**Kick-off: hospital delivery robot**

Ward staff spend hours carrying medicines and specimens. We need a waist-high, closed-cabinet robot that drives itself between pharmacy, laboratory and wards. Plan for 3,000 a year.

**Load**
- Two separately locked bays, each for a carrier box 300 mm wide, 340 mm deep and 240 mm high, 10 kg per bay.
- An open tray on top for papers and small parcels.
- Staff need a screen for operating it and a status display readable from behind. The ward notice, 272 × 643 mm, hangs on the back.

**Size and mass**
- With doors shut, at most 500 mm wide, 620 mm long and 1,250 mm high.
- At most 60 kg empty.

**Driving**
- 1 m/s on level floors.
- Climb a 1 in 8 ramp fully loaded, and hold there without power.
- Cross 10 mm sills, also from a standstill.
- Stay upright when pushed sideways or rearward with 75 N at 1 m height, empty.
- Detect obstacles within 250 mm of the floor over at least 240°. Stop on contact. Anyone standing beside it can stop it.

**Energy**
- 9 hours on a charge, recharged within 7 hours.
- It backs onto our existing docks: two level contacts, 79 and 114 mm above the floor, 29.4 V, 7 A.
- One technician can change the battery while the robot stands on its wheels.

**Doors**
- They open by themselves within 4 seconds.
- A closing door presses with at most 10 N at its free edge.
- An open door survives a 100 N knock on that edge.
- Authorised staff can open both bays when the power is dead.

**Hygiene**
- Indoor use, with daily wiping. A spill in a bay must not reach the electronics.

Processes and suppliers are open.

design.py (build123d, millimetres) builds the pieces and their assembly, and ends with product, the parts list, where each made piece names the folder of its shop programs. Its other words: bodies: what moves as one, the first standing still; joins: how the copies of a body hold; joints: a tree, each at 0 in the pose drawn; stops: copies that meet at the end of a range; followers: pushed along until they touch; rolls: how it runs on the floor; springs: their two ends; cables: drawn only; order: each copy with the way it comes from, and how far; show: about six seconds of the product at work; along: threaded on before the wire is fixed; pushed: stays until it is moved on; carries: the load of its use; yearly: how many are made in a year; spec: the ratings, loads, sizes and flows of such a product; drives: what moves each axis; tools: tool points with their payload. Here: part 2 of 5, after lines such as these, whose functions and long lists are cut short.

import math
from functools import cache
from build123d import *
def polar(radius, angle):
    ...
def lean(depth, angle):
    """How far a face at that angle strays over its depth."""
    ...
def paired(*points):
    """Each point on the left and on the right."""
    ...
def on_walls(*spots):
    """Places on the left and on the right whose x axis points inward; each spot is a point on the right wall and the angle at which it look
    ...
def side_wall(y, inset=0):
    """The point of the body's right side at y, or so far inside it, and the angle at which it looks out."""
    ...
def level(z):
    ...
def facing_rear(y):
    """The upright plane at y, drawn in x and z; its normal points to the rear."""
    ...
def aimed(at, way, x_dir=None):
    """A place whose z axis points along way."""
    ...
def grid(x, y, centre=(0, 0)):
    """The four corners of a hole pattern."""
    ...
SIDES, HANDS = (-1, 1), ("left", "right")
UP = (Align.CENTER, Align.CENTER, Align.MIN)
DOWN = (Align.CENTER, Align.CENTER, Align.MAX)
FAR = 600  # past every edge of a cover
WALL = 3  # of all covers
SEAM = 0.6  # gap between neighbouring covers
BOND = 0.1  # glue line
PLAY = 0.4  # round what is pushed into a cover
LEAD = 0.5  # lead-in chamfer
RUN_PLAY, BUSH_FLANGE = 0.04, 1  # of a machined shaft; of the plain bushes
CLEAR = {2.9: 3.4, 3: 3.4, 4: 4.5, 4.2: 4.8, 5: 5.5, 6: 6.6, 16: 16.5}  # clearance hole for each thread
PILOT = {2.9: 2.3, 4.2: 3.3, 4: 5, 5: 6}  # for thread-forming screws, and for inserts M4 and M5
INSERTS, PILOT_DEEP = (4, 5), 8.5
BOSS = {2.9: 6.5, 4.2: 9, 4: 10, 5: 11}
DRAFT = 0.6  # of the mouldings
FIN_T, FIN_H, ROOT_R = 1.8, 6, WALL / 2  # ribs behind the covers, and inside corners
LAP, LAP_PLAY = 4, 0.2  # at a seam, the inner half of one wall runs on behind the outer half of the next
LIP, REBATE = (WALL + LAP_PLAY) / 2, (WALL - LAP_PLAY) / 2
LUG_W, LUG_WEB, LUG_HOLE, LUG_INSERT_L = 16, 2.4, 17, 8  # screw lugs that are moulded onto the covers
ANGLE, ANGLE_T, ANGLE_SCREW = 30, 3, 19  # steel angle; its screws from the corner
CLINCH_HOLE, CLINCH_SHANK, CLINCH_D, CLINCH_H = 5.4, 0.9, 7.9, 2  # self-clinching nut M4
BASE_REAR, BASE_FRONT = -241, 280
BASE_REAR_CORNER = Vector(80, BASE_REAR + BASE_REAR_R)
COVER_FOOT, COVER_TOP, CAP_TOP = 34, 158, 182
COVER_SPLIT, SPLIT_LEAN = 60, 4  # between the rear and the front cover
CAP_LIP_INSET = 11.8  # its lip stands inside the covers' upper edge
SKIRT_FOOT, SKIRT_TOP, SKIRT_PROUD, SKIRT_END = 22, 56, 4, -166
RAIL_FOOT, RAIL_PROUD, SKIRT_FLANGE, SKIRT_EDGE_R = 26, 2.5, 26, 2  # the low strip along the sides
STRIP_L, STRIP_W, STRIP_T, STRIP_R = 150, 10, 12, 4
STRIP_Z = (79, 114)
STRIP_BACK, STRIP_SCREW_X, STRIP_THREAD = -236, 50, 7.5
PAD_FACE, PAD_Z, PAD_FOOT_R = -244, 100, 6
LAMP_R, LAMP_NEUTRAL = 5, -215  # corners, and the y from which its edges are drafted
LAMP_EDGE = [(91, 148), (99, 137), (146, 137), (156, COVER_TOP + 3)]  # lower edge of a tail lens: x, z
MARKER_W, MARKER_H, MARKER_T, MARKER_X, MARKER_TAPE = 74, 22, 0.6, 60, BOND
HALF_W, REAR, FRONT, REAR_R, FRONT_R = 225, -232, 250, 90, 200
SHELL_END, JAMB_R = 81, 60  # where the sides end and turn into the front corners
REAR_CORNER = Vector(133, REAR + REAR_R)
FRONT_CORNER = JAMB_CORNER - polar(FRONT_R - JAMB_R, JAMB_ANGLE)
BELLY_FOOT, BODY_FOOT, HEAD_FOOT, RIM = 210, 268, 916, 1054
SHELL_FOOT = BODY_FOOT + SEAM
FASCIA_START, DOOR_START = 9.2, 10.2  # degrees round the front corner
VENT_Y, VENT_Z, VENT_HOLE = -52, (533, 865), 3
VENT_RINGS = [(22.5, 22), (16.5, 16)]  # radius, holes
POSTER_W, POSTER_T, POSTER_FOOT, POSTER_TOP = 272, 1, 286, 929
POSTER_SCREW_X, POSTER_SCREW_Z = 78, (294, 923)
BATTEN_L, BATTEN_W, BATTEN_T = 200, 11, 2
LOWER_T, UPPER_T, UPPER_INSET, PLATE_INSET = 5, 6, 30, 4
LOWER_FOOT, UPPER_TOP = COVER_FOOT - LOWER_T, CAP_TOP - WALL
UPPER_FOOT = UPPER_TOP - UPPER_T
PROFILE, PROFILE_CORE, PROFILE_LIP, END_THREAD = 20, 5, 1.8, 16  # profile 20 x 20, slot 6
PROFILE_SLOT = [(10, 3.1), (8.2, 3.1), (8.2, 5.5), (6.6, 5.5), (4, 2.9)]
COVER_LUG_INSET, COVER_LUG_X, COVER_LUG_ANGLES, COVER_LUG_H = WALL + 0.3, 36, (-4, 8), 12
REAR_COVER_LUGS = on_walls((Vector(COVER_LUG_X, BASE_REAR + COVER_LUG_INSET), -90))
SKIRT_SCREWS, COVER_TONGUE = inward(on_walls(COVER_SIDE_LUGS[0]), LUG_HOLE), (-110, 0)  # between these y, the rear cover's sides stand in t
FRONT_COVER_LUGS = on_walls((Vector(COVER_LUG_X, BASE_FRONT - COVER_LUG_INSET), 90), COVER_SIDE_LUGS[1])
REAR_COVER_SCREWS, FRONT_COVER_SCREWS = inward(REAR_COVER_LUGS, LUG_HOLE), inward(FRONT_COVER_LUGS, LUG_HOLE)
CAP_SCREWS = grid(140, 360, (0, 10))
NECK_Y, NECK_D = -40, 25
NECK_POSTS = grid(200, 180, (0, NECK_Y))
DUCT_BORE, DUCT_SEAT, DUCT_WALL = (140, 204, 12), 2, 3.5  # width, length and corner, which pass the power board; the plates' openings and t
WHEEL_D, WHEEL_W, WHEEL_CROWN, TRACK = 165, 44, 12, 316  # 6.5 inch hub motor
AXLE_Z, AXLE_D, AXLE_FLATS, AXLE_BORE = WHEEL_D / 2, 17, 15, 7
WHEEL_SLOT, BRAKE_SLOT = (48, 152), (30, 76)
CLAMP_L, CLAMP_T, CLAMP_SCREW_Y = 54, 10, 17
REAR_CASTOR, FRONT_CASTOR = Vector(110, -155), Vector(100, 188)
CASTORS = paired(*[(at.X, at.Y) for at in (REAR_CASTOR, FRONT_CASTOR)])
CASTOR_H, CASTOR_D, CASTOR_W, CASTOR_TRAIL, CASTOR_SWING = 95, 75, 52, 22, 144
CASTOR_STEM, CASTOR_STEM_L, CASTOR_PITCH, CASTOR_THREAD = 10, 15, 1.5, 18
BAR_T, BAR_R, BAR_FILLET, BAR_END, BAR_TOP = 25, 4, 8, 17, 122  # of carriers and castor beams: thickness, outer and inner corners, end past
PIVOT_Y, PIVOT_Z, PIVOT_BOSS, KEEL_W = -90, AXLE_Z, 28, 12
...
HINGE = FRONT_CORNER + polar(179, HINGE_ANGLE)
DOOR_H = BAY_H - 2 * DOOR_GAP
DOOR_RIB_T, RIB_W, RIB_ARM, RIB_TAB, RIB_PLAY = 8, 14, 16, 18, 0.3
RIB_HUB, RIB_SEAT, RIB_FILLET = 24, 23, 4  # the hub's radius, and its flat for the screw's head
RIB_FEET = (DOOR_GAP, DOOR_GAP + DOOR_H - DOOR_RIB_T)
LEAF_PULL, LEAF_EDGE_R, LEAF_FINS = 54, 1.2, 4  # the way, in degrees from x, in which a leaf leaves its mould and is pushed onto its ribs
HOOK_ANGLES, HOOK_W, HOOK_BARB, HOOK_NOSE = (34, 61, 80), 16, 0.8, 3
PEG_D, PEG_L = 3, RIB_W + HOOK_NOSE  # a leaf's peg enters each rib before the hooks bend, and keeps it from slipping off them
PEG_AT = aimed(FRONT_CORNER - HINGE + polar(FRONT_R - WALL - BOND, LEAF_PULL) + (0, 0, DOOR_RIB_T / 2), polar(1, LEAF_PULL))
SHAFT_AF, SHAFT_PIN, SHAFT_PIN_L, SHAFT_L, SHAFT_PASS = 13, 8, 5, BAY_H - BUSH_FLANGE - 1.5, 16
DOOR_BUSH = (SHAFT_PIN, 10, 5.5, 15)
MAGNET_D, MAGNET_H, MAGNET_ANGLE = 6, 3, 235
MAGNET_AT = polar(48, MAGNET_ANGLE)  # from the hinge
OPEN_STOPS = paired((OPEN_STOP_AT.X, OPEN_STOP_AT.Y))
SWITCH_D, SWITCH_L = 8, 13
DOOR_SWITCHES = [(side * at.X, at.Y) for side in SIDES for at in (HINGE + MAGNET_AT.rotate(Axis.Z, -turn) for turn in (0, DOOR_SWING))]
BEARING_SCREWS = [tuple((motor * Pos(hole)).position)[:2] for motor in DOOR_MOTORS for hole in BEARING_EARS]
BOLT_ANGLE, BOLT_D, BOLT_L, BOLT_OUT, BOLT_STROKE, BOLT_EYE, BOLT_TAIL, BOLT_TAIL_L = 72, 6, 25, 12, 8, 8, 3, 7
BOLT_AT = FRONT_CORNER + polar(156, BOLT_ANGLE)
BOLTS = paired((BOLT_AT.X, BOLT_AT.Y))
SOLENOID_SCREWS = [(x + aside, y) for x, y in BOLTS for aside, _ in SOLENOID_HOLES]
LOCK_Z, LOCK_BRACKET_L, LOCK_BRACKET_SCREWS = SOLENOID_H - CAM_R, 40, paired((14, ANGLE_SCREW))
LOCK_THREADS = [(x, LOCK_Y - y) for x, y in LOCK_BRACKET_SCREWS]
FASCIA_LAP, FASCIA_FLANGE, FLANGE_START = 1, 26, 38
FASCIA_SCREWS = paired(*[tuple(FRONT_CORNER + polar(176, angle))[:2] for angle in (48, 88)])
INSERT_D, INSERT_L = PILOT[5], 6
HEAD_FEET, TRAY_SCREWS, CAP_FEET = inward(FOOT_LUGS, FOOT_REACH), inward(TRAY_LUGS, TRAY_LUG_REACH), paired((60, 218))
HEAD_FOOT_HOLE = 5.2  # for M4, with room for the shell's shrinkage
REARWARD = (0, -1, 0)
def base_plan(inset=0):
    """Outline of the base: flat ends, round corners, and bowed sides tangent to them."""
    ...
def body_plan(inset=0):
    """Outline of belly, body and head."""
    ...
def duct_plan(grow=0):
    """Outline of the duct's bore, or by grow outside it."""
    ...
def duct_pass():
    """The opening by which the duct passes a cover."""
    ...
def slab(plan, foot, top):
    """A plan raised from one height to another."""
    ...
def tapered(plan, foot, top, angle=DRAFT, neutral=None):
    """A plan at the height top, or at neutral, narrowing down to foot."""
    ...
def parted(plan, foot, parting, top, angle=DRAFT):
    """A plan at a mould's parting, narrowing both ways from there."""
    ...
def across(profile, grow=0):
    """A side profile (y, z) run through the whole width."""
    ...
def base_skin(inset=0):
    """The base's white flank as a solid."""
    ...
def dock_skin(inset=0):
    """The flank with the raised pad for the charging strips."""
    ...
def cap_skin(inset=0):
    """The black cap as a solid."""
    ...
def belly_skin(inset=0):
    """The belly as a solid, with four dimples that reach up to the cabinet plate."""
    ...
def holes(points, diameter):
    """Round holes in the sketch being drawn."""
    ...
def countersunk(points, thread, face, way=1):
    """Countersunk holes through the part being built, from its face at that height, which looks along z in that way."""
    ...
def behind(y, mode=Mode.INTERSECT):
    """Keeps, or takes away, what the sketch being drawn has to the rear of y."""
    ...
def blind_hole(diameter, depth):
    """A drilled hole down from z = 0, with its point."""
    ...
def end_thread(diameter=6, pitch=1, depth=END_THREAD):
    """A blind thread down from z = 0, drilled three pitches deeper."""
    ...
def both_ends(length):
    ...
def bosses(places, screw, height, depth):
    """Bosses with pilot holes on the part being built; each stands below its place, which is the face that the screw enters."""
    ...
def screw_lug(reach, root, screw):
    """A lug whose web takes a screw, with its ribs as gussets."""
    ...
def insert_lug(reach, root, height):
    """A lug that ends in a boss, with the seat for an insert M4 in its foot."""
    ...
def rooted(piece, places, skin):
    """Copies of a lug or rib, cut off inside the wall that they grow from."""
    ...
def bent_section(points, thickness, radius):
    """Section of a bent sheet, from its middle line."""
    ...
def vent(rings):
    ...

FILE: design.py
def make_upper_plate():
    with BuildPart() as plate:
        with BuildSketch():
            add(base_plan(UPPER_INSET))
            with Locations(*paired((TRACK / 2 + WHEEL_SLOT[0] / 2, 0))):
                RectangleRounded(2 * WHEEL_SLOT[0], 2 * WHEEL_SLOT[0], WHEEL_CROWN, mode=Mode.SUBTRACT)
            holes([(0, SCANNER_Y)], SCANNER_HOLE)
            add(duct_plan(DUCT_SEAT), mode=Mode.SUBTRACT)
            holes(NECK_POSTS, CLEAR[6])
            holes(CAP_SCREWS + [(x, SCANNER_Y + y) for x, y in SCANNER_PLATE_SCREWS], 4)
        extrude(amount=UPPER_T)
        countersunk(POST_SCREWS + BUFFERS, 6, UPPER_T)
    return plate.part


def make_upright():
    """A length of slotted profile, tapped M6 at both ends."""
    slot = [(x, -y) for x, y in PROFILE_SLOT] + PROFILE_SLOT[::-1]
    with BuildPart() as bar:
        with BuildSketch():
            RectangleRounded(PROFILE, PROFILE, 1.5)
            with PolarLocations(0, 4):
                Polygon(*slot[::-1], align=None, mode=Mode.SUBTRACT)
            holes([(0, 0)], PROFILE_CORE)
        extrude(amount=UPRIGHT_L)
        with both_ends(UPRIGHT_L):
            Cylinder(3, END_THREAD, align=DOWN, mode=Mode.SUBTRACT)
    return bar.part


def make_neck_post():
    with BuildPart() as post:
        Cylinder(NECK_D / 2, NECK_L, align=UP)
        chamfer(post.edges().filter_by(GeomType.CIRCLE), LEAD)
        hole = end_thread()
        with both_ends(NECK_L):
            add(hole, mode=Mode.SUBTRACT)
    return post.part


def make_cable_duct():
    """The looms rise in it, and with hatch and computer off, the power board lifts out through it. Its spigots line the openings in both plates, so that no cable touches a cut edge."""
    shoulder, top = NECK_L - PLAY, NECK_L + CABINET_T - PLAY
    with BuildPart() as duct:
        add(tapered(duct_plan(DUCT_SEAT - PLAY), -UPPER_T, 0))
        add(tapered(duct_plan(DUCT_WALL), 0, shoulder, -DRAFT, 0))
        add(tapered(duct_plan(DUCT_SEAT - PLAY), shoulder, top, -DRAFT, shoulder))
        add(tapered(duct_plan(), -UPPER_T, top, -DRAFT, NECK_L / 2), mode=Mode.SUBTRACT)
        rims = duct.edges().group_by(Axis.Z)
        fillet(rims[0] + rims[-1], LEAD)
    return duct.part


def cast_pockets(outline, ribs, hubs):
    """The pockets in both faces of a casting; they leave a web, its rim, cross ribs, and a hub round each centre and diameter."""
    with BuildSketch() as bays:
        add(outline)
        offset(amount=-CAST_RIM - CAST_R)
        for x, y, length, angle in ribs:
            with Locations((x, y)):
                Rectangle(length, CAST_RIB + 2 * CAST_R, rotation=angle, mode=Mode.SUBTRACT)
        for centre, diameter in hubs:
            holes([centre], diameter + 2 * (CAST_RIM + CAST_R))
    with BuildPart() as pockets:
        for bay in bays.faces().filter_by(lambda face: face.area > CAST_RIM ** 2):
            add(tapered(Face(bay.wire().offset_2d(CAST_R)), CAST_WEB / 2, BAR_T / 2, POCKET_DRAFT))
        fillet(pockets.edges().group_by(Axis.Z)[0], CAST_FLOOR_R)
        mirror(about=Plane.XY)
    return pockets.part


def cast_bar(outline, ribs, seats, bores=(), saddles=()):
    """A die casting that is parted in its middle plane. Slides shape its seats, each a list of flats and a list of cored holes; the bores are cored from both faces."""
    body = parted(outline, -BAR_T / 2, 0, BAR_T / 2, CAST_DRAFT)
    flats, cores = ([entry for seat in seats for entry in seat[k]] for k in range(2))
    with BuildPart() as sleeves:
        for place, bore, depth in cores:
            straight = depth + CAST_WEB - 0.7 * bore
            with Locations(place * Pos(0, 0, -1)):
                Cylinder(bore / 2 + CAST_WEB, straight - 1, align=DOWN)
            with Locations(place * Pos(0, 0, -straight)):
                Sphere(bore / 2 + CAST_WEB)
    with BuildPart() as bar:
        add(body)
        add(cast_pockets(outline, ribs, [*bores, *saddles]) - sleeves.part, mode=Mode.SUBTRACT)
        for ends, y, way in flats:
            with Locations((sum(ends) / 2, y + way)):
                Box(ends[1] - ends[0], 2, BAR_T, mode=Mode.SUBTRACT)
        add([place * core_pin(bore, depth) for place, bore, depth in cores], mode=Mode.SUBTRACT)
        for centre, bore in bores:
            add([Pos(*centre, -BAR_T / 2) * end * core_pin(bore, BAR_T / 2) for end in both_ends(BAR_T)], mode=Mode.SUBTRACT)
    return bar.part


def core_pin(bore, depth):
    """The pin that cores a hole down from z = 0, with stock for the drill."""
    with BuildPart() as pin:
        Cone(bore / 2 - CAST_STOCK - lean(depth, PIN_DRAFT), bore / 2 - CAST_STOCK, depth, align=DOWN)
    return pin.part


def edge_holes(y, way, along, bore, depth):
    """Holes (place, bore, depth) in an edge of a casting, which looks along y in that way."""
    return [(aimed((x, y, 0), (0, way, 0), (0, 0, 1)), bore, depth) for x in along]


def post_ends(middle, width, step):
    """The flats of a post that stands between the chassis plates, and the holes for their screws."""
    ends = list(zip((COVER_FOOT, UPPER_FOOT), SIDES))
    return ([((middle - width / 2 - 1, middle + width / 2 + 1), z, way) for z, way in ends],
            [hole for z, way in ends for hole in edge_holes(z, way, (middle - step, middle + step), PROFILE_CORE, END_THREAD)])


def castor_seat(y):
    """The flat that a castor's collar bears on, and the hole for its stem."""
    return [((y - BAR_END - 1, y + BAR_END + 1), CASTOR_H, -1)], edge_holes(CASTOR_H, -1, [y], CASTOR_STEM - CASTOR_PITCH, CASTOR_THREAD + 3 * CASTOR_PITCH)


def edge_threads(cores, *size):
    """Blind threads in cored holes of the casting being built."""
    hole = end_thread(*size)
    add([place * hole for place, _, _ in cores], mode=Mode.SUBTRACT)


BEAM_SEATS = [post_ends(BEAM_Y, BEAM_W, BEAM_SCREW), castor_seat(FRONT_CASTOR.Y)]
POST_SEATS = [post_ends(POST_Y, POST_W, POST_SCREW)]
CARRIER_SEATS = [([((-CLAMP_L / 2 - 1, NOSE_END + 1), CARRIER_FOOT, -1)], edge_holes(CARRIER_FOOT, -1, (-CLAMP_SCREW_Y, CLAMP_SCREW_Y), PROFILE_CORE, END_THREAD)),
                 castor_seat(REAR_CASTOR.Y), ([], edge_holes(CARRIER_FOOT, -1, [PLUNGER_Y], PLUNGER_D, NOSE_TOP - CARRIER_FOOT)),
                 ([], [(aimed((CARRIER_ENDS[1], ANVIL_Z, 0), (1, 0, 0), (0, 0, 1)), DAMPER_D - DAMPER_PITCH, CARRIER_PAD)])]
POST_BORES, CARRIER_BORES = [((PIVOT_Y, PIVOT_Z), PIVOT_SEAT), ((ANVIL_Y, ANVIL_Z), ANVIL_D - ANVIL_PRESS)], [((PIVOT_Y, PIVOT_Z), PIVOT_BUSH[1])]


def rounded_outline(*corners):
    """A polygon whose corners are each x, y and a radius."""
    with BuildSketch() as outline:
        Polygon(*[(x, y) for x, y, _ in corners], align=None)
        for x, y, radius in corners:
            if radius:
                fillet(outline.vertices().sort_by_distance((x, y))[0], radius)
    return outline.sketch


def beam_casting():
    """A post between the chassis plates, with an arm for a front castor; drawn in the robot's y and z."""
    back, face, end = BEAM_Y - BEAM_W / 2, BEAM_Y + BEAM_W / 2, FRONT_CASTOR.Y + BAR_END
    foot, seat, top = COVER_FOOT - LEAD, CASTOR_H - LEAD, UPPER_FOOT + LEAD
    outline = rounded_outline((back, foot, 0), (face, foot, 0), (face, seat, BAR_FILLET), (end, seat, BAR_R), (end, BAR_TOP, BAR_R),
                              (face, BEAM_SHOULDER, BAR_FILLET), (face, top, 0), (back, top, 0))
    return cast_bar(outline, BEAM_RIBS, BEAM_SEATS)


def make_castor_beam():
    (_, screws), (_, stem) = BEAM_SEATS
    with BuildPart() as beam:
        add(beam_casting())
        edge_threads(screws)
        edge_threads(stem, CASTOR_STEM, CASTOR_PITCH, CASTOR_THREAD)
    return beam.part


def reamed(bores):
    """Seats H7 through the casting being built, with a lead-in on both sides."""
    for centre, diameter in bores:
        with Locations((*centre, -BAR_T / 2)), both_ends(BAR_T):
            CounterSinkHole(diameter / 2, diameter / 2 + LEAD, counter_sink_angle=90)


def post_casting():
    """A post between the chassis plates, with a lobe for the pivot pin over the rear castor's swing; drawn in the robot's y and z."""
    back, face, lobe, foot, top = POST_Y - POST_W / 2, POST_Y + POST_W / 2, PIVOT_SEAT / 2 + 6, COVER_FOOT - LEAD, UPPER_FOOT + LEAD
    outline = rounded_outline((back, foot, 0), (face, foot, 0), (face, top, 0), (back, top, 0), (back, PIVOT_Z + lobe, BAR_R),
                              (PIVOT_Y - lobe, PIVOT_Z + lobe, 3 * BAR_R), (PIVOT_Y - lobe, PIVOT_Z - lobe, 3 * BAR_R), (back, PIVOT_Z - lobe, BAR_R))
    return cast_bar(outline, POST_RIBS, POST_SEATS, POST_BORES)


def make_pivot_post():
    ((_, screws),) = POST_SEATS
    with BuildPart() as post:
        add(post_casting())
        reamed(POST_BORES)
        edge_threads(screws)
    return post.part


def make_pivot_pin():
    """z = 0 is the shoulder that is pressed up against the post."""
    with BuildPart() as pin:
        Cylinder((PIVOT_SEAT + PIVOT_PRESS) / 2, BAR_T - 1, align=DOWN)
        Cylinder((PIVOT_D - RUN_PLAY) / 2, PIVOT_L, align=UP)
        rims = pin.edges().filter_by(GeomType.CIRCLE).sort_by(Axis.Z)
        chamfer([rims[0], rims[-1]], LEAD)
        add(Pos(0, 0, PIVOT_L) * end_thread(), mode=Mode.SUBTRACT)
    return pin.part


def steel_angle(length, screws, thread):
    """Its corner lies on the x axis, and its foot points to +y."""
    with BuildPart() as angle:
        Box(length, ANGLE, ANGLE_T, align=(Align.CENTER, Align.MIN, Align.MIN))
        Box(length, ANGLE_T, ANGLE, align=(Align.CENTER, Align.MIN, Align.MIN))
        with Locations(*screws):
            Hole(CLEAR[thread] / 2)
    return angle.part


def make_battery_stop():
    return steel_angle(BATTERY_STOP_L, BATTERY_STOP_SCREWS, 5)


def make_battery_bracket():
    """The battery slides under it, and its deck carries the electronics; its origin lies under the deck's middle."""
    half = BRACKET_T / 2
    leg, foot = BATTERY_W / 2 + BRACKET_PLAY + half, COVER_FOOT - BRACKET_Z + half
    hat = bent_section([(-BRACKET_END, foot), (-leg, foot), (-leg, half), (leg, half), (leg, foot), (BRACKET_END, foot)], BRACKET_T, BRACKET_R)
    with BuildPart() as bracket:
        extrude(Plane.XZ * hat, amount=BRACKET_L / 2, both=True)
        Box(*BRACKET_DECK, BRACKET_T, align=UP)
        with Locations(*BRACKET_SCREWS):
            Hole(CLINCH_HOLE / 2)
        with Locations(*BRACKET_STANDOFFS):
            Hole(STANDOFF_D / 2)
    return bracket.part


def flat_piece(width, length, corner, thickness, *patterns):
    """A rounded rectangle of sheet; each pattern is a list of hole centres and their diameter."""
    with BuildPart() as piece:
        with BuildSketch():
            RectangleRounded(width, length, corner)
            for points, diameter in patterns:
                holes(points, diameter)
        extrude(amount=thickness)
    return piece.part


def make_battery_pad():
    return flat_piece(BATTERY_STOP_L - FOAM_T, ANGLE - FOAM_T, 3, FOAM_T)


def make_battery_felt():
    return flat_piece(*BATTERY_FELT, 6, FELT_T)


def make_scanner_plate():
    return flat_piece(*SCANNER_PLATE, 6, SCANNER_PLATE_T, (SCANNER_PLATE_SCREWS, CLEAR[4]), (SCANNER_SCREWS, CLEAR[3]), ([(0, 0)], SCANNER_LEAD_HOLE))


def axle_saddle():
    """The seat for a hub's axle, open below."""
    middle, width = AXLE_Z - AXLE_PLAY / 2, AXLE_D + AXLE_PLAY
    shoulder = Vector(0, middle) + Vector(width / 2, 0).rotate(Axis.Z, POCKET_DRAFT)
    with BuildPart() as saddle:
        with BuildSketch():
            with BuildLine():
                left, right = paired((shoulder.X, shoulder.Y))
                ThreePointArc(left, (0, middle + width / 2), right)
                Polyline(left, *paired((shoulder.X + lean(width, POCKET_DRAFT), shoulder.Y - width)), right)
            make_face()
        extrude(amount=BAR_T / 2, both=True)
    return saddle.part


def carrier_casting():
    """The rocker, drawn in the robot's y and z: a pad for a buffer at each end, a keel under the pivot, and a nose for the plunger. The front pad's tower holds the shock absorber."""
    (rear, front), (rear_top, front_top), keel, foot, seat = CARRIER_ENDS, CARRIER_TOPS, PIVOT_Z - PIVOT_BOSS / 2, CARRIER_FOOT - LEAD, CASTOR_H - LEAD
    outline = rounded_outline(
        (NOSE_END, foot, BAR_R), (NOSE_END, NOSE_TOP, BAR_R), (front, NOSE_TOP, BAR_FILLET), (front, front_top, BAR_R), (front - CARRIER_PAD, front_top, BAR_R),
        (front - CARRIER_PAD, CARRIER_WAIST, BAR_FILLET), (PIVOT_Y, CARRIER_WAIST, BAR_FILLET), (rear + CARRIER_PAD, rear_top, BAR_R), (rear, rear_top, BAR_R),
        (rear, seat, BAR_R), (rear + 3 * BAR_END, seat, BAR_FILLET), (PIVOT_Y - KEEL_W / 2, keel, KEEL_W), (PIVOT_Y + KEEL_W / 2, keel, KEEL_W),
        (PIVOT_Y + KEEL_W / 2 + foot - keel, foot, BAR_FILLET))
    with BuildPart() as carrier:
        add(cast_bar(outline, CARRIER_RIBS, CARRIER_SEATS, CARRIER_BORES, [((0, AXLE_Z), AXLE_D)]))
        add(axle_saddle(), mode=Mode.SUBTRACT)
    return carrier.part


def make_wheel_carrier():
    (_, screws), (_, stem), (_, [(guide, _, _)]), (_, [(damper, _, _)]) = CARRIER_SEATS
    with BuildPart() as carrier:
        add(carrier_casting())
        reamed(CARRIER_BORES)
        edge_threads(screws)
        edge_threads(stem, CASTOR_STEM, CASTOR_PITCH, CASTOR_THREAD)
        for place, diameter in ((guide, PLUNGER_D), (damper, DAMPER_D)):
            with Locations(place):
                Hole(diameter / 2, CARRIER_PAD)
    return carrier.part


def make_rocker_plunger():
    """z = 0 is the spring's seat on its head. A clip in its groove holds the spring's preload, so that on a level floor it takes no weight off the tyre."""
    guided = SPRING_L + NOSE_TOP - CARRIER_FOOT
    with BuildPart() as plunger:
        Cylinder(PLUNGER_HEAD / 2, PLUNGER_HEAD_H, align=DOWN)
        chamfer(plunger.edges().sort_by(Axis.Z)[0], PLUNGER_CROWN)
        Cylinder(PLUNGER_SPIGOT / 2, SPRING_L - PLUNGER_STROKE, align=UP)
        Cylinder((PLUNGER_D - PLUNGER_PLAY) / 2, guided + PLUNGER_TIP, align=UP)
        chamfer(plunger.edges().sort_by(Axis.Z)[-1], LEAD)
        add(Pos(0, 0, guided + CLIP_T) * ring(CLIP_GROOVE, PLUNGER_HEAD, CLIP_GROOVE_W, DOWN), mode=Mode.SUBTRACT)
    return plunger.part


def make_rocker_spring():
    """A coil spring, drawn as a tube of its fitted length."""
    return ring(SPRING_D - 2 * SPRING_WIRE, SPRING_D, SPRING_L)


def make_axle_clamp():
    """It bears on the axle's lower flat, which takes the torque."""
    return flat_piece(BAR_T - 1, CLAMP_L, BAR_R, CLAMP_T, ([(0, end * CLAMP_SCREW_Y) for end in SIDES], CLEAR[6]))


# ---------------------------------------------------------------- base covers

def base_wall(skin):
    with BuildPart() as wall:
        add(skin())
        add(skin(WALL), mode=Mode.SUBTRACT)
        with Locations((0, 0, COVER_FOOT)):
            Box(FAR, FAR, COVER_TOP - COVER_FOOT, align=UP, mode=Mode.INTERSECT)
    return wall.part


def piercing(plan, angle):
    """A plan run through a cover's wall, straight or narrowing along z."""
    return tapered(plan, -50, 50, -angle, 0) if angle else slab(plan, -50, 50)


def window(place, size, wider=0, higher=0, angle=0):
    """A rounded opening through a cover, along the z axis of its place; at an angle, it narrows outward."""
    width, height, corner = size
    with BuildSketch() as plan:
        RectangleRounded(width + wider, height + higher, corner)
    return place * piercing(plan.sketch, angle)


def drafted_block(width, length, corner, foot, top):
    """A rounded block that has those sizes at z = 0, and narrows downward."""
    with BuildSketch() as plan:
        RectangleRounded(width, length, corner)
    return tapered(plan.sketch, foot, top, neutral=0)


def inlay(place, size):
    """A panel that lies flush in a window, with flanges above and below it behind the cover."""
    with BuildPart() as panel:
        add(base_skin() & window(place, size, angle=DRAFT))
        add(base_skin(WALL + BOND) & window(place, size, higher=2 * INLAY_FLANGE, angle=DRAFT))
        add(base_skin(WALL + INLAY_FLANGE_T), mode=Mode.SUBTRACT)
        add(base_skin(WALL) & window(place, size, -WALL, -WALL, DRAFT), mode=Mode.SUBTRACT)
    return panel.part


def lamp_window(grow=0, angle=0):
    """The opening for the tail lens, run in from the rear; at an angle, it narrows outward."""
    with BuildSketch() as outline:
        Polygon(*[(-x, z) for x, z in LAMP_EDGE[::-1]], *LAMP_EDGE, align=None)
        fillet(outline.vertices().filter_by(lambda corner: corner.Y < COVER_TOP), LAMP_R)
        if grow:
            offset(amount=grow, kind=Kind.INTERSECTION)
    return facing_rear(LAMP_NEUTRAL).location * piercing(outline.sketch, angle)


def rear_of_split(ahead=0):
    """All that lies behind the seam between the base covers, or behind a line so far ahead of it."""
    ends = [(COVER_SPLIT + ahead - lean(z - COVER_FOOT, SPLIT_LEAN), z) for z in (-FAR, FAR)]
    return across([(-FAR, -FAR), *ends, (-FAR, FAR)])


def cover_lugs(places):
    """They stand on the lower plate, and carry the inserts for a base cover's bolts."""
    return rooted(Pos(0, 0, COVER_FOOT + COVER_LUG_H) * insert_lug(LUG_HOLE, COVER_LUG_H, COVER_LUG_H), places, base_skin(WALL / 2))

def make_rear_base_cover():
    with BuildSketch() as groove:
        add(base_plan(WALL - FIN_T))
        add(base_plan(WALL), mode=Mode.SUBTRACT)
        behind(COVER_TONGUE[0], Mode.SUBTRACT)
        behind(COVER_TONGUE[1])
    with BuildPart() as cover:
        add(base_wall(dock_skin))
        add(rear_of_split(LAP), mode=Mode.INTERSECT)
        add(rear_of_split(2 * LAP) - rear_of_split() - base_skin(LIP), mode=Mode.SUBTRACT)
        add([lamp_window(SEAM / 2), window(SERVICE_AT, SERVICE_WINDOW, SEAM, SEAM)], mode=Mode.SUBTRACT)
        with BuildSketch(facing_rear(STRIP_BACK)):
            with Locations(*[(0, z) for z in STRIP_Z]):
                SlotOverall(STRIP_L + SEAM, STRIP_W + SEAM)
        extrude(amount=STRIP_T, mode=Mode.SUBTRACT)
        height = STRIP_BACK - PAD_FACE - 2
        bosses([aimed(at, (0, 1, 0)) for at in paired((CARRIER_SCREW_X, STRIP_BACK, STRIP_MID))], 2.9, height, height)
        add([cover_lugs(REAR_COVER_LUGS), slab(groove.sketch, COVER_FOOT - WALL, COVER_FOOT)])
    return cover.part


def make_front_base_cover():
    """The whole piece is."""
    with BuildPart() as cover:
        add(base_wall(base_skin))
        add(rear_of_split(SEAM), mode=Mode.SUBTRACT)
        add(rear_of_split(LAP + SEAM) & base_skin(REBATE), mode=Mode.SUBTRACT)
        add(window(SENSOR_AT, SENSOR_WINDOW, SEAM, SEAM), mode=Mode.SUBTRACT)
        with Locations(BUMPER_LEAD):
            Hole(LEAD_HOLE / 2, 2 * WALL)
        add(cover_lugs(FRONT_COVER_LUGS))
    return cover.part


def make_service_pocket():
    """Holds breaker and charging socket behind their cover."""
    floor, (width, height) = SERVICE_FACE - SERVICE_PANEL, SERVICE_POCKET
    with BuildPart() as pocket:
        add(SERVICE_AT * drafted_block(SERVICE_WINDOW[0] - 2, SERVICE_WINDOW[1] - 2, 7, -MAGNET_H - 1, 3 * WALL))
        add(SERVICE_AT * drafted_block(width + 2 * WALL, height + 2 * WALL, 5 + WALL, floor - WALL, 0))
        add(base_skin(WALL / 2), mode=Mode.INTERSECT)
        add(inlay(SERVICE_AT, SERVICE_WINDOW))
        add(SERVICE_AT * drafted_block(SERVICE_COVER[0] + SEAM, SERVICE_COVER[1] + SEAM, 5, 0, 4 * WALL), mode=Mode.SUBTRACT)
        add(SERVICE_AT * drafted_block(width, height, 5, floor, 0), mode=Mode.SUBTRACT)
        inside, outside = pocket.faces().filter_by(Axis.X).sort_by(Axis.X)[-2:]
        fillet(inside.edges() + outside.edges(), ROOT_R)
        with Locations(SERVICE_AT), Locations(*SERVICE_MAGNETS):
            Cylinder((MAGNET_D + BOND) / 2, MAGNET_H, align=DOWN, mode=Mode.SUBTRACT)
        with Locations(*SERVICE_UNITS):
            Cylinder(CLEAR[16] / 2, WALL, align=DOWN, mode=Mode.SUBTRACT)
    return pocket.part


def camera_pocket(camera, wall=0):
    """The pocket that a depth camera looks out of, with its tilted floor; with a wall of 1, its outside."""
    width, height = (size + 2 * wall * FIN_T for size in DEPTH_POCKET)
    with BuildPart() as pocket:
        add(aimed(camera.position, FORWARD, (1, 0, 0)) * drafted_block(width, height, WALL + wall * FIN_T, -2 * DEPTH_EAR, DEPTH_EAR))
        split(bisect_by=Plane(camera).offset(-DEPTH_SUNK - wall * WALL))
        if not wall:
            fillet(pocket.faces().sort_by(camera.z_axis).filter_by(camera.z_axis)[0].edges(), ROOT_R)
    return pocket.part


def camera_window(camera, tilt):
    """The opening in that floor, which is cored along y."""
    rise = math.radians(abs(tilt))
    height = DEPTH_CAMERA[1] * math.cos(rise) + WALL * math.sin(rise)
    middle = (camera * Pos(0, 0, -DEPTH_SUNK - WALL / 2)).position
    return aimed(middle, FORWARD, (1, 0, 0)) * drafted_block(DEPTH_CAMERA[0] + 2 * PLAY, height + 2 * PLAY, 1, -DEPTH_EAR, DEPTH_EAR)


def camera_posts(camera, tilt):
    """The two bosses behind that floor, drawn out along y."""
    width, height = BOSS[2.9], BOSS[2.9] + lean(DEPTH_EAR - DEPTH_SUNK - WALL, abs(tilt))
    with BuildPart() as posts:
        for at in paired((DEPTH_SCREW_X, 0, -(DEPTH_EAR + DEPTH_SUNK + WALL) / 2)):
            add(aimed((camera * Pos(at)).position, FORWARD, (1, 0, 0)) * drafted_block(width, height, WALL, -DEPTH_SUNK, DEPTH_SUNK))
        split(bisect_by=Plane(camera).offset(-DEPTH_EAR))
    return posts.part


def sensor_moulding():
    """Holds the depth cameras and the ultrasonic sensors."""
    with BuildPart() as panel:
        add([camera_pocket(camera, 1) for camera in DEPTH_CAMERAS])
        add(list(map(camera_posts, DEPTH_CAMERAS, DEPTH_TILTS)))
        with Locations(*SONAR_AT):
            Cylinder(PANEL_FLANGE / 2 + WALL, SONAR_PANEL, align=DOWN)
        add(base_skin(WALL / 2), mode=Mode.INTERSECT)
        add(inlay(SENSOR_AT, SENSOR_WINDOW))
        add([*map(camera_pocket, DEPTH_CAMERAS), *map(camera_window, DEPTH_CAMERAS, DEPTH_TILTS)], mode=Mode.SUBTRACT)
        with Locations(*SONAR_AT):
            Cylinder(CLEAR[16] / 2, SONAR_PANEL, align=DOWN, mode=Mode.SUBTRACT)
            Cylinder(PANEL_FLANGE / 2 + SEAM, WALL, align=UP, mode=Mode.SUBTRACT)
    return panel.part


def make_sensor_panel():
    with BuildPart() as panel:
        add(sensor_moulding())
        with Locations(*DEPTH_PILOTS):
            Cylinder(PILOT[2.9] / 2, DEPTH_EAR - DEPTH_SUNK + 1, align=DOWN, mode=Mode.SUBTRACT)
    return panel.part


def skirt_rail():
    """The black rail round the lower plate, with its flange under it."""
    top, inside = COVER_FOOT - SEAM / 2, WALL - RAIL_PROUD
    with BuildPart() as rail:
        add(tapered(base_plan(-RAIL_PROUD), RAIL_FOOT, top, -DRAFT, RAIL_FOOT))
        add(tapered(base_plan(inside), LOWER_FOOT, top), mode=Mode.SUBTRACT)
        fillet(rail.faces().filter_by(Axis.Z).sort_by(Axis.Z)[1].edges(), ROOT_R / 2)
        with BuildSketch():
            with Locations(*CASTORS):
                Circle(CASTOR_SWING / 2)
            with Locations(*paired((TRACK / 2, 0))):
                RectangleRounded(*WHEEL_SLOT, WHEEL_CROWN + 4)
            add(base_plan(WALL), mode=Mode.INTERSECT)
            add(base_plan(SKIRT_FLANGE))
            with Locations(*REAR_COVER_SCREWS, *SKIRT_SCREWS, *FRONT_COVER_SCREWS):
                Circle(CLEAR[4.2] / 2)
        extrude(amount=top, mode=Mode.SUBTRACT)
    return rail.part


def make_rear_skirt():
    end = Plane(origin=(0, SKIRT_END, SKIRT_TOP), z_dir=Vector(0, -1, 0).rotate(Axis.X, 20))
    with BuildPart() as inside:  # over and under the flange
        add([tapered(base_plan(-SEAM), SKIRT_FOOT, RAIL_FOOT, -DRAFT), tapered(base_plan(-SEAM), LOWER_FOOT + BOND, SKIRT_TOP, DRAFT, RAIL_FOOT)])
        fillet([edge for face in inside.faces().filter_by(Axis.Z).sort_by(Axis.Z)[1:-1] for edge in face.edges()], ROOT_R)
        add(slab(base_plan(ROOT_R), SKIRT_FOOT, SKIRT_TOP))
    with BuildPart() as fender:
        add(parted(base_plan(-SKIRT_PROUD), SKIRT_FOOT, RAIL_FOOT, SKIRT_TOP))
        rims = fender.edges().group_by(Axis.Z)
        fillet(rims[0] + rims[-1], SKIRT_EDGE_R)
        add(inside.part, mode=Mode.SUBTRACT)
        split(bisect_by=end)
        split(bisect_by=Plane(origin=(0, SKIRT_END + lean(SKIRT_TOP - RAIL_FOOT, 20), RAIL_FOOT), z_dir=Vector(0, -1, 0).rotate(Axis.X, -SPLIT_LEAN)))
    with BuildPart() as relief:  # behind the fender the rail is only a flange
        add(slab(base_plan(-2 * SKIRT_PROUD), LOWER_FOOT + BOND, SKIRT_TOP))
        split(bisect_by=end.offset(WALL))
    with BuildPart() as skirt:
        add(skirt_rail())
        add(rear_of_split(), mode=Mode.INTERSECT)
        add(relief.part, mode=Mode.SUBTRACT)
        add(fender.part)
    return skirt.part


def make_front_skirt():
    with BuildPart() as skirt:
        add(skirt_rail())
        split(bisect_by=Plane(origin=(0, COVER_SPLIT + 2 * SEAM, RAIL_FOOT), z_dir=Vector(0, 1, 0).rotate(Axis.X, DRAFT)))
    return skirt.part


def make_tail_lens():
    """Both lamps and the bar between them."""
    with BuildPart() as flange:  # bonded behind the cover
        add(base_skin(WALL + BOND))
        with BuildSketch(facing_rear(BASE_REAR_CORNER.Y)):
            (bar, high), (_, low), _, (end, top) = LAMP_EDGE
            right = [(bar - INLAY_FLANGE, high - INLAY_FLANGE), (bar, low - INLAY_FLANGE), (end + WALL, low - INLAY_FLANGE), (end + WALL, top)]
            Polygon(*[(-x, z) for x, z in right[::-1]], *right, align=None)
        extrude(amount=FAR, mode=Mode.INTERSECT)
    with BuildPart() as posts:  # for the lamp boards
        bosses([board * Pos(at) * Rot(180, 0, 0) for board in LAMP_BOARDS for at in paired((LAMP_SCREW_X, 0, BOARD_T))], 2.9, LAMP_SPOT[1] - BASE_REAR, LAMP_SPOT[1] - BASE_REAR)
        add(base_skin(WALL + 1) + (base_skin(WALL / 2) & lamp_window(-1)), mode=Mode.INTERSECT)
    with BuildPart() as lens:
        add(base_skin())
        add(lamp_window(angle=DRAFT), mode=Mode.INTERSECT)
        add(flange.part)
        add(base_skin(WALL + INLAY_FLANGE_T), mode=Mode.SUBTRACT)
        add(base_skin(WALL) & lamp_window(-WALL / 2, DRAFT), mode=Mode.SUBTRACT)
        add(base_skin(WALL) & slab(base_plan(), COVER_TOP - LAP - SEAM, CAP_TOP), mode=Mode.SUBTRACT)  # for the base cap's lip
        split(bisect_by=Plane(origin=(0, LAMP_NEUTRAL, COVER_TOP)).rotated((DRAFT, 0, 0)), keep=Keep.BOTTOM)
        add(posts.part)
    return lens.part


def make_base_cap():
    with BuildPart() as lip:
        add(tapered(base_plan(CAP_LIP_INSET), COVER_TOP - LAP, COVER_TOP + LAP + 1))
        add(tapered(base_plan(CAP_LIP_INSET + FIN_T), COVER_TOP - LAP, COVER_TOP + LAP + 1, -DRAFT), mode=Mode.SUBTRACT)
    with BuildPart() as cap:
        add(cap_skin())
        add(cap_skin(WALL), mode=Mode.SUBTRACT)
        add(lip.part)
        extrude(duct_pass(), amount=FAR, mode=Mode.SUBTRACT)
        for points, diameter in CAP_HOLES:
            with Locations(*[(x, y, CAP_TOP) for x, y in points]):
                Hole(diameter / 2)
    return cap.part


def make_marker_plate():
    return flat_piece(MARKER_W, MARKER_H, 1.5, MARKER_T)


def make_charging_strip():
    with BuildPart() as strip:
        with BuildSketch():
            SlotOverall(STRIP_L, STRIP_W)
        extrude(amount=STRIP_T)
        fillet(strip.edges().group_by(Axis.Z)[-1], STRIP_R)
        core = blind_hole(3.3, STRIP_THREAD + 2)
        with Locations(*[aimed(at, (0, 0, -1)) for at in STRIP_HOLES]):
            add(core, mode=Mode.SUBTRACT)
            Cylinder(2, STRIP_THREAD, align=DOWN, mode=Mode.SUBTRACT)
    return strip.part


def make_contact_carrier():
    """Through its windows the ring terminals lie straight on the brass."""
    with BuildPart() as carrier:
        add(flat_piece(*CONTACT_CARRIER, 6, CONTACT_CARRIER_T, (STRIP_SCREWS, CLEAR[4]), (paired((CARRIER_SCREW_X, 0)), CLEAR[2.9])))
        with BuildSketch(), Locations(*TERMINALS), Locations((TERMINAL_WINDOW[0] / 2, 0)):
            SlotCenterToCenter(*TERMINAL_WINDOW)
        extrude(amount=CONTACT_CARRIER_T, mode=Mode.SUBTRACT)
    return carrier.part


def make_service_cover():
    """Two magnets hold it, and a finger pulls it off."""
    return flat_piece(*SERVICE_COVER, 5, SERVICE_COVER_T, ([(0, 0)], FINGER_HOLE))


def make_power_board():
    pins = [([Vector(x, y) + polar(side * HEAVY_PINS[kind][0] / 2, turn) for side in SIDES], HEAVY_PINS[kind][1]) for kind, x, y, turn in POWER_SOCKETS.values() if kind in HEAVY_PINS]
    return flat_piece(*POWER_BOARD, BOARD_R, BOARD_T, (POWER_BOARD_HOLES, BOARD_HOLE), *pins)


def make_door_board():
    return flat_piece(*DOOR_BOARD, BOARD_R, BOARD_T, (DOOR_BOARD_HOLES, BOARD_HOLE))


def make_lamp_board():
    return flat_piece(*LAMP_BOARD, BOARD_R, BOARD_T, (paired((LAMP_SCREW_X, 0)), BOARD_HOLE))


# ---------------------------------------------------------------- cabinet

def seam_lip(z):
    """The inner half of the body's wall, which stands up from the height z into the rebate of the cover above."""
    with BuildPart() as lip:
        add(tapered(body_plan(LIP), z, z + LAP, -DRAFT, z))
        add(tapered(body_plan(WALL), z, z + LAP, DRAFT, z), mode=Mode.SUBTRACT)
        split(bisect_by=facing_rear(SHELL_END - LAP))
    return lip.part


def seam_rebate(z):
    """The room for that lip."""
    return tapered(body_plan(REBATE), z, z + LAP + SEAM, -DRAFT, z)


def make_belly():
    with BuildPart() as belly:
        add(belly_skin())
        add(belly_skin(WALL), mode=Mode.SUBTRACT)
        add(seam_lip(BODY_FOOT))
        extrude(duct_pass(), amount=FAR, mode=Mode.SUBTRACT)
        for points, diameter in BELLY_HOLES:
            with Locations(*[(x, y, BELLY_FOOT) for x, y in points]):
                Hole(diameter / 2)
    return belly.part


def make_cabinet_plate():
    with BuildPart() as plate:
        with BuildSketch():
            add(body_plan(CABINET_INSET))
            add(duct_plan(DUCT_SEAT), mode=Mode.SUBTRACT)
            holes(NECK_POSTS, CLEAR[6])
            holes(DIMPLES + [(x, COMPUTER_Y + y) for x, y in COMPUTER_HOLES], 4)
        extrude(amount=CABINET_T)
        countersunk(UPRIGHTS, 6, 0, way=-1)  # the screws' cones centre the uprights
    return plate.part


def deck_plan(inset):
    """A deck: out to the doors at the front, and behind them by inset inside the body's overall width and length."""
    right = [(HALF_W - inset, REAR + inset, REAR_R - inset), (HALF_W - inset, DECK_SHOULDER, 0)]
    with BuildSketch() as plan:
        add(body_plan(DECK_INSET))
        behind(DECK_SHOULDER, Mode.SUBTRACT)
        add(rounded_outline(*right, *[(-x, y, radius) for x, y, radius in right[::-1]]))
    return plan.sketch


def ceiling_holes():
    """Holes for the door drives, their stops, switches and bolts, the lock and the lamp, in the sketch being drawn."""
    holes(paired((HINGE.X, HINGE.Y)), SHAFT_PASS)
    holes(OPEN_STOPS + LOCK_THREADS, 4)
    holes(SOLENOID_SCREWS, CLEAR[3])
    holes(BOLTS, CLEAR[BOLT_D])
    holes(DOOR_SWITCHES, SWITCH_D)
    holes(paired((BAY_LAMP_SCREW, BAY_LAMP_Y)), 3)
    holes([(0, BAY_LAMP_Y)], LEAD_HOLE)


def make_bay_floor():
    """Under the doors it runs out past the skin, so that a spill drips off outside."""
    with BuildPart() as floor:
        with BuildSketch():
            add(body_plan(-DRIP_EDGE))
            add(front_wedge(FASCIA_START), mode=Mode.INTERSECT)
            add(deck_plan(LINER_INSET))
            holes(paired((HINGE.X, HINGE.Y)), DOOR_BUSH[1])
            with Locations((0, NECK_Y)):
                RectangleRounded(HATCH[0] + SEAM, HATCH[1] + SEAM, HATCH_R, mode=Mode.SUBTRACT)
        extrude(amount=FLOOR_T)
        countersunk(DECK_SCREWS, 4, FLOOR_T)
    return floor.part


def make_floor_seal():
    """Stuck under a floor's front edge, it presses on the belly or the fascia."""
    with BuildPart() as seal:
        with BuildSketch():
            add(body_plan())
            add(body_plan(FLOOR_SEAL_W), mode=Mode.SUBTRACT)
            add(front_wedge(FASCIA_START), mode=Mode.INTERSECT)
        extrude(amount=FLOOR_SEAL_T)
    return seal.part


def make_floor_hatch():
    """Over the computer and the duct in the lower bay, and over the lower doors' cables in the upper one."""
    with BuildPart() as hatch:
        add(flat_piece(*HATCH, HATCH_R, HATCH_T))
        countersunk(HATCH_SCREWS, 3, HATCH_T)
    return hatch.part


def hatch_frame(lap, thickness, hole):
    """A frame round the hatch's opening, larger than the hatch by lap on each side."""
    with BuildPart() as frame:
        with BuildSketch():
            RectangleRounded(HATCH[0] + 2 * lap, HATCH[1] + 2 * lap, HATCH_R + lap)
            RectangleRounded(*HATCH_OPENING, HATCH_R, mode=Mode.SUBTRACT)
            holes(HATCH_SCREWS, hole)
        extrude(amount=thickness)
    return frame.part


def make_hatch_ledge():
    """Bonded under the floor all round, so that no liquid passes."""
    return hatch_frame(LEDGE_LAP, HATCH_T, 3)


def make_hatch_gasket():
    return hatch_frame(0, GASKET_T, CLEAR[3])


def liner_x(y):
    """Where the outside of a liner's right wall lies at y."""
    return LINER_X - lean(LINER_END - y, LINER_DRAFT)


def bay_plan(inset=0):
    """Outline of a liner's outside, whose ends turn outward before the front uprights, and of the room ahead of them."""
    rear, end = REAR + LINER_INSET + inset, LINER_END + inset
    right = [(liner_x(rear) - inset, rear, REAR_R - LINER_INSET - inset), (liner_x(end) - inset, end, WALL + inset), (HALF_W, end + lean(LINER_INSET, LINER_DRAFT), 0), (HALF_W, FRONT + WALL, 0)]
    return rounded_outline(*right, *[(-x, y, radius) for x, y, radius in right[::-1]])


def make_liner_seal():
    """The cove of sealant on the floor, along the liner and on to both ends of the body shell."""
    with BuildPart() as seal:
        add(slab(bay_plan(WALL) & body_plan(WALL), 0, SEALANT))
        add(tapered(bay_plan(WALL + LEAD), 0, SEALANT, 45) & tapered(body_plan(WALL + LEAD), 0, SEALANT, 45), mode=Mode.SUBTRACT)
        extrude(front_wedge((FASCIA_START + DOOR_START) / 2), amount=SEALANT, mode=Mode.SUBTRACT)
    return seal.part


def make_bay_ceiling():
    """The lower doors' drives slide out through its two slots."""
    with BuildPart() as ceiling:
        with BuildSketch():
            add(deck_plan(LINER_INSET))
            ceiling_holes()
            with Locations(*on_walls((HINGE, HINGE_ANGLE))):
                Rectangle(2 * SHAFT_PASS, SHAFT_PASS, align=(Align.MAX, Align.CENTER), mode=Mode.SUBTRACT)
            holes(DECK_SCREWS, CLEAR[4])
            holes(FASCIA_SCREWS, CLEAR[2.9])
        extrude(amount=CEILING_T)
        countersunk(BEARING_SCREWS, 4, 0, way=-1)
    return ceiling.part


def make_head_plate():
    with BuildPart() as plate:
        with BuildSketch():
            add(deck_plan(FRAME_INSET))
            ceiling_holes()
            holes(UPRIGHTS, CLEAR[6])
            holes(SHELL_SCREWS, CLINCH_HOLE)
            holes(HEAD_FEET, HEAD_FOOT_HOLE)
            holes(CAP_FEET, CLEAR[5])
            holes([(x, DOOR_BOARD_AT.Y + y) for x, y in DOOR_BOARD_HOLES], STANDOFF_D)
            holes([FAN_LEAD], LEAD_HOLE)
            with Locations(FAN_LEAD):  # the grommet is pushed in from the edge
                Rectangle(2 * LEAD_HOLE, GROMMET_THROAT, align=(Align.MIN, Align.CENTER), mode=Mode.SUBTRACT)
            with Locations(*paired((RISER_X, REAR + FRAME_INSET))):
                RectangleRounded(*RISER_NOTCH, 4, mode=Mode.SUBTRACT)
        extrude(amount=HEAD_PLATE_T)
        countersunk(BEARING_SCREWS, 4, 0, way=-1)
    return plate.part


def make_cable_comb():
    """Its keyholes grip the rising cables and take their weight off the plugs; x = 0 is the robot's middle."""
    with BuildPart() as comb:
        with BuildSketch():
            with Locations((COMB_X, COMB_Y - RISER_Y)):
                RectangleRounded(*COMB, 3)
            for x, diameter in RISER_LANES.values():
                with Locations((x, 0)):
                    Circle((diameter - COMB_GRIP) / 2, mode=Mode.SUBTRACT)
                    Rectangle(COMB_T, COMB[1], align=(Align.CENTER, Align.MAX), mode=Mode.SUBTRACT)
        extrude(amount=COMB_T)
    return comb.part


def make_deck_bracket():
    """Its back lies on x = 0."""
    with BuildPart() as bracket:
        Box(CHANNEL_W, PROFILE, CHANNEL_H, align=(Align.MIN, Align.CENTER, Align.CENTER))
        with Locations((CHANNEL_T, 0)):
            Box(CHANNEL_W, PROFILE, CHANNEL_H - 2 * CHANNEL_T, align=(Align.MIN, Align.CENTER, Align.CENTER), mode=Mode.SUBTRACT)
        with Locations((CHANNEL_SCREW, 0)):
            Hole(2)
        with Locations(Plane.YZ):
            Hole(CLEAR[5] / 2)
    return bracket.part


def make_liner():
    with BuildPart() as liner:
        with BuildSketch():
            add(bay_plan())
            add(bay_plan(WALL), mode=Mode.SUBTRACT)
            Rectangle(2 * LINER_FLANGE_X, FAR, mode=Mode.INTERSECT)
        extrude(amount=LINER_H)
        for x, y in UPRIGHTS:
            height = LINER_X + DECK_PLAY - liner_x(y) + 1
            with Locations(aimed((math.copysign(LINER_X + DECK_PLAY, x), y, BAY_H / 2), (x, 0, 0))):
                Cone(LINER_BOSS / 2 + lean(height, 3), LINER_BOSS / 2, height, align=DOWN)
        with BuildSketch(Plane.YZ):
            with Locations(*[(y, BAY_H / 2) for y in UPRIGHT_Y]):
                Circle(CLEAR[5] / 2)
            with Locations((VENT_Y, LINER_VENT)), Locations(*vent(LINER_RINGS)):
                Circle(VENT_HOLE / 2)
        extrude(amount=FAR, both=True, mode=Mode.SUBTRACT)
        with BuildSketch(Plane.YZ):
            with Locations(*grid(FAN_P, FAN_P, (VENT_Y, LINER_VENT))):
                Circle(CLEAR[4] / 2)
        extrude(amount=FAR, mode=Mode.SUBTRACT)
    return liner.part


def front_wedge(angle):
    """In plan, all that lies ahead of the given angle round both front corners."""
    edge = FRONT_CORNER + polar(FAR, angle)
    with BuildSketch() as wedge:
        Polygon(*paired((FRONT_CORNER.X, FRONT_CORNER.Y)), (edge.X, edge.Y), (edge.X, FAR), (-edge.X, FAR), (-edge.X, edge.Y), align=None)
    return wedge.sketch


def fin(place, length, height=FIN_H, root=WALL / 2):
    """A drafted rib along the x axis of its place, rising along z from a wall's face at z = 0, and sunk 1 into that wall."""
    with BuildSketch() as plan:
        Rectangle(length, root)
    return place * tapered(plan.sketch, -1, height, -DRAFT, 0)


def tongue(place, depth):
    """A rib on the body shell that reaches down behind the belly's lip."""
    slot, tip, top = LAP_PLAY + 1, -TONGUE_DOWN, LAP + 2 * SEAM
    outline = rounded_outline((-1, TONGUE_UP, 0), (-1, top, 0), (LAP_PLAY, top, 0), (slot, 0, 0), (2 * slot, tip, 0), (depth - slot, tip, 0), (depth - BOND, 0, 0), (depth, TONGUE_UP, 0))
    with BuildPart() as rib:
        add(fin(Pos(0, 0, TONGUE_UP) * Rot(180, 0, 0), 4 * depth, TONGUE_UP + TONGUE_DOWN + 1, LUG_WEB))
        extrude(Plane.XZ * outline, amount=WALL, both=True, mode=Mode.INTERSECT)
    return place * Pos(0, 0, BODY_FOOT) * rib.part

def make_body_shell():
    foot, top = BODY_FOOT + 2 * TONGUE_UP, CEILINGS[1] - TONGUE_UP
    with BuildPart() as ribs:
        add([fin(aimed((0, REAR + WALL, foot + (top - foot) * (k + 0.5) / SHELL_BANDS), FORWARD, (1, 0, 0)), 2 * (REAR_CORNER.X - WALL), FIN_H - 1) for k in range(SHELL_BANDS)])
        add([place * Pos(0, 0, HEAD_PLATE_TOP) * Rot(180, 0, 0) * screw_lug(LUG_HOLE, SHELL_LUG_H, 4) for place in SHELL_LUGS])
        for y in [middle + side * TONGUE_PITCH / 2 for middle in UPRIGHT_Y for side in SIDES]:
            add([tongue(place, abs(place.position.X) - UPRIGHT_X - PROFILE / 2 - PLAY) for place in on_walls(side_wall(y, WALL))])
        add([tongue(place, FIN_H) for place in on_walls(*[(Vector(x, REAR + WALL), -90) for x in TONGUE_X])])
        add(slab(body_plan(WALL / 2), BELLY_FOOT, HEAD_FOOT), mode=Mode.INTERSECT)
    with BuildPart() as shell:
        with BuildSketch(level(SHELL_FOOT)):
            add(body_plan())
            add(body_plan(WALL), mode=Mode.SUBTRACT)
            behind(SHELL_END)
        extrude(amount=HEAD_FOOT - SHELL_FOOT, dir=ABOVE)
        fillet(shell.edges().filter_by(Axis.Z).group_by(Axis.Y)[-1], LEAF_EDGE_R)
        add(seam_rebate(BODY_FOOT), mode=Mode.SUBTRACT)
        add([seam_lip(HEAD_FOOT), ribs.part])
        with Locations(*paired((POSTER_SCREW_X, REAR, HEAD_FOOT))):  # the lip leaves room for the upper poster screws' bosses
            Box(BOSS[5] + WALL, 4 * WALL, LAP, align=UP, mode=Mode.SUBTRACT)
        bosses([aimed(at, FORWARD) for at in paired((POSTER_SCREW_X, REAR + INSERT_L, POSTER_SCREW_Z[0]))], 5, INSERT_L - 1, INSERT_L)
        with BuildSketch(Plane.YZ):
            with Locations(*[(VENT_Y, z) for z in VENT_Z]), Locations(*vent(VENT_RINGS)):
                Circle(VENT_HOLE / 2)
        extrude(amount=FAR, both=True, mode=Mode.SUBTRACT)
    return shell.part


def make_poster_sheet():
    middle = (POSTER_FOOT + POSTER_TOP) / 2
    return flat_piece(POSTER_W, POSTER_TOP - POSTER_FOOT, 3, POSTER_T, (paired(*[(POSTER_SCREW_X, z - middle) for z in POSTER_SCREW_Z]), CLEAR[5]))


def make_poster_strip():
    return flat_piece(BATTEN_L, BATTEN_W, 4, BATTEN_T, (paired((POSTER_SCREW_X, 0)), CLEAR[5]))


def make_fascia():
    """The band between the upper and the lower doors, which comes off for the lower drives and bolts; z = 0 is the top of the ceiling that it is screwed to."""
    foot, top = -CEILING_T - FASCIA_LAP, CHANNEL_H - FLOOR_SEAL_GAP
    with BuildPart() as room:
        add(tapered(body_plan(WALL), WALL, top, DRAFT, 0))
        fillet(room.edges().group_by(Axis.Z)[0], ROOT_R)
    with BuildPart() as flange:
        with BuildSketch():
            add(body_plan(WALL / 2))
            add(body_plan(WALL + FASCIA_FLANGE), mode=Mode.SUBTRACT)
            add(front_wedge(FLANGE_START), mode=Mode.INTERSECT)
            Rectangle(LOCK_BRACKET_L + 2, 2 * FAR, mode=Mode.SUBTRACT)
        extrude(amount=2 * WALL, dir=ABOVE)
        add(room.part, mode=Mode.SUBTRACT)
    with BuildPart() as fascia:
        add(tapered(body_plan(), foot, top, -DRAFT, top / 2))
        add(parted(body_plan(WALL + lean(top / 2, DRAFT)), foot, 0, top, -DRAFT), mode=Mode.SUBTRACT)
        extrude(front_wedge(FASCIA_START), amount=FAR, both=True, mode=Mode.INTERSECT)
        add(flange.part)
        with Locations(aimed((0, FRONT, LOCK_Z), FORWARD)):  # for the key
            Cylinder(CLEAR[16] / 2, 4 * WALL, mode=Mode.SUBTRACT)
        bosses([Pos(x, y, PILOT_DEEP) for x, y in FASCIA_SCREWS], 2.9, PILOT_DEEP, PILOT_DEEP)
    return fascia.part


def door_band(outer, inner, start, meet):
    """In plan, a band along the right door between two insets, about its hinge."""
    with BuildSketch() as band:
        add(body_plan(outer))
        add(body_plan(inner), mode=Mode.SUBTRACT)
        add(front_wedge(start), mode=Mode.INTERSECT)
        split(bisect_by=Plane.YZ.offset(meet))
    return Pos(-HINGE) * band.sketch


def leaf_hook(angle):
    """It lies on the foot rib, and its square barb drops behind the rib's inner edge; it is freed only from inside the bay."""
    seat, catch = RIB_FEET[0] + DOOR_RIB_T, WALL + RIB_W + BOND
    with BuildSketch() as lane, Locations(Pos(FRONT_CORNER + polar(FRONT_R - catch, angle)) * Rot(0, 0, LEAF_PULL)):
        Rectangle(FRONT_R / 2, HOOK_W)
    root, barb, nose = (FRONT_R - inset for inset in (WALL / 2, catch, catch + HOOK_NOSE))
    with BuildPart() as hook:
        with BuildSketch(Plane(origin=FRONT_CORNER + (0, 0, seat), x_dir=(1, 0, 0), z_dir=REARWARD)):
            Polygon((root, 0), (root, FIN_T + PLAY), (nose, FIN_T), (nose, PLAY), (barb - 1, -HOOK_BARB), (barb, -HOOK_BARB), (barb, 0), align=None)
        revolve(axis=Axis(FRONT_CORNER, ABOVE), revolution_arc=90)
        extrude(lane.sketch, amount=BAY_H, mode=Mode.INTERSECT)
    return Pos(-HINGE - (0, 0, DOOR_GAP)) * hook.part


def make_door_leaf():
    """It snaps onto its two ribs; the left doors take it upside down."""
    with BuildPart() as ribs:
        for k in range(1, LEAF_FINS + 1):
            with BuildSketch(Plane(origin=FRONT_CORNER - HINGE + (0, 0, DOOR_H * k / (LEAF_FINS + 1)), x_dir=polar(1, DOOR_START), z_dir=polar(1, DOOR_START - 90))):
                with Locations((FRONT_R - WALL / 2, 0)):
                    Trapezoid(FIN_T, FIN_H + WALL / 2, 90 - 2 * DRAFT, rotation=90, align=(Align.CENTER, Align.MIN))
        revolve(axis=Axis(FRONT_CORNER - HINGE, ABOVE), revolution_arc=94 - DOOR_START)
        ends = [FRONT_CORNER - HINGE + polar(FRONT_R, angle) for angle in (DOOR_START + 1.5, 93)]
        with BuildSketch():  # their ends slope in toward the leaf's middle
            Polygon(*[tuple(at)[:2] for at in (FRONT_CORNER - HINGE + polar(FRONT_R / 2, LEAF_PULL), ends[0], FRONT_CORNER - HINGE + polar(FAR, LEAF_PULL), ends[1])], align=None)
        extrude(amount=DOOR_H, dir=ABOVE, mode=Mode.INTERSECT)
    with BuildPart() as hooks:
        with Locations(PEG_AT * Pos(0, 0, 1)):
            Cone((PEG_D - BOND) / 2 - lean(PEG_L, DRAFT), (PEG_D - BOND) / 2, PEG_L + 1, align=DOWN)
        chamfer(hooks.edges().sort_by(PEG_AT.z_axis)[0], LEAD)
        add([leaf_hook(angle) for angle in HOOK_ANGLES])
        mirror(about=level(DOOR_H / 2))
    with BuildPart() as leaf:
        extrude(door_band(0, WALL, DOOR_START, DOOR_MEET), amount=DOOR_H, dir=ABOVE)
        outside = (Pos(-HINGE) * body_plan()).wire()
        fillet(leaf.edges().filter_by(lambda edge: outside.distance_to(tuple(edge @ 0.5)[:2]) < BOND), LEAF_EDGE_R)
        add([ribs.part, hooks.part])
    return leaf.part


def door_rib(*arms):
    """Its fork slides onto the hexagon shaft from the front; each arm is given by its middle, one end and its width."""
    with BuildPart() as rib:
        with BuildSketch() as outline:
            Circle(RIB_HUB)
            split(bisect_by=Plane.YZ.offset(-RIB_SEAT))
            add(Pos(-HINGE) * body_plan(WALL + BOND), mode=Mode.INTERSECT)
            add(door_band(WALL + BOND, WALL + RIB_W, HINGE_ANGLE, 3 * DOOR_MEET))
            for arm in arms:
                SlotCenterPoint(*arm)
            RegularPolygon((SHAFT_AF + RIB_PLAY) / 2, 6, major_radius=False, rotation=30, mode=Mode.SUBTRACT)
            Rectangle(SHAFT_AF + RIB_PLAY, 2 * RIB_HUB, align=(Align.CENTER, Align.MAX), mode=Mode.SUBTRACT)
            on_hub = outline.vertices().filter_by(lambda corner: math.isclose(Vector(corner).length, RIB_HUB))
            fillet(on_hub.filter_by(lambda corner: abs(corner.Y) > RIB_HUB / 2 and (corner.Y > 0 or abs(corner.X) > SHAFT_AF)), RIB_FILLET)
        extrude(amount=DOOR_RIB_T)
        with Locations(aimed((0, 0, DOOR_RIB_T / 2), (-1, 0, 0))):
            Cylinder(CLEAR[4] / 2, RIB_HUB, align=UP, mode=Mode.SUBTRACT)
        with Locations(PEG_AT):
            Hole(PEG_D / 2, PEG_L)
    return rib.part


def make_door_foot_rib():
    return door_rib()


def make_door_rib():
    """The upper rib: an arm carries the magnet and meets the open stop, and a tab has the bolt's eye."""
    eye = BOLT_AT - HINGE
    with BuildPart() as rib:
        add(door_rib((MAGNET_AT / 2, MAGNET_AT, RIB_ARM), (eye + polar(RIB_W, BOLT_ANGLE), eye, RIB_TAB)))
        with Locations(MAGNET_AT):
            Hole((MAGNET_D + BOND) / 2)
        with Locations(eye):
            Hole(BOLT_EYE / 2)
    return rib.part
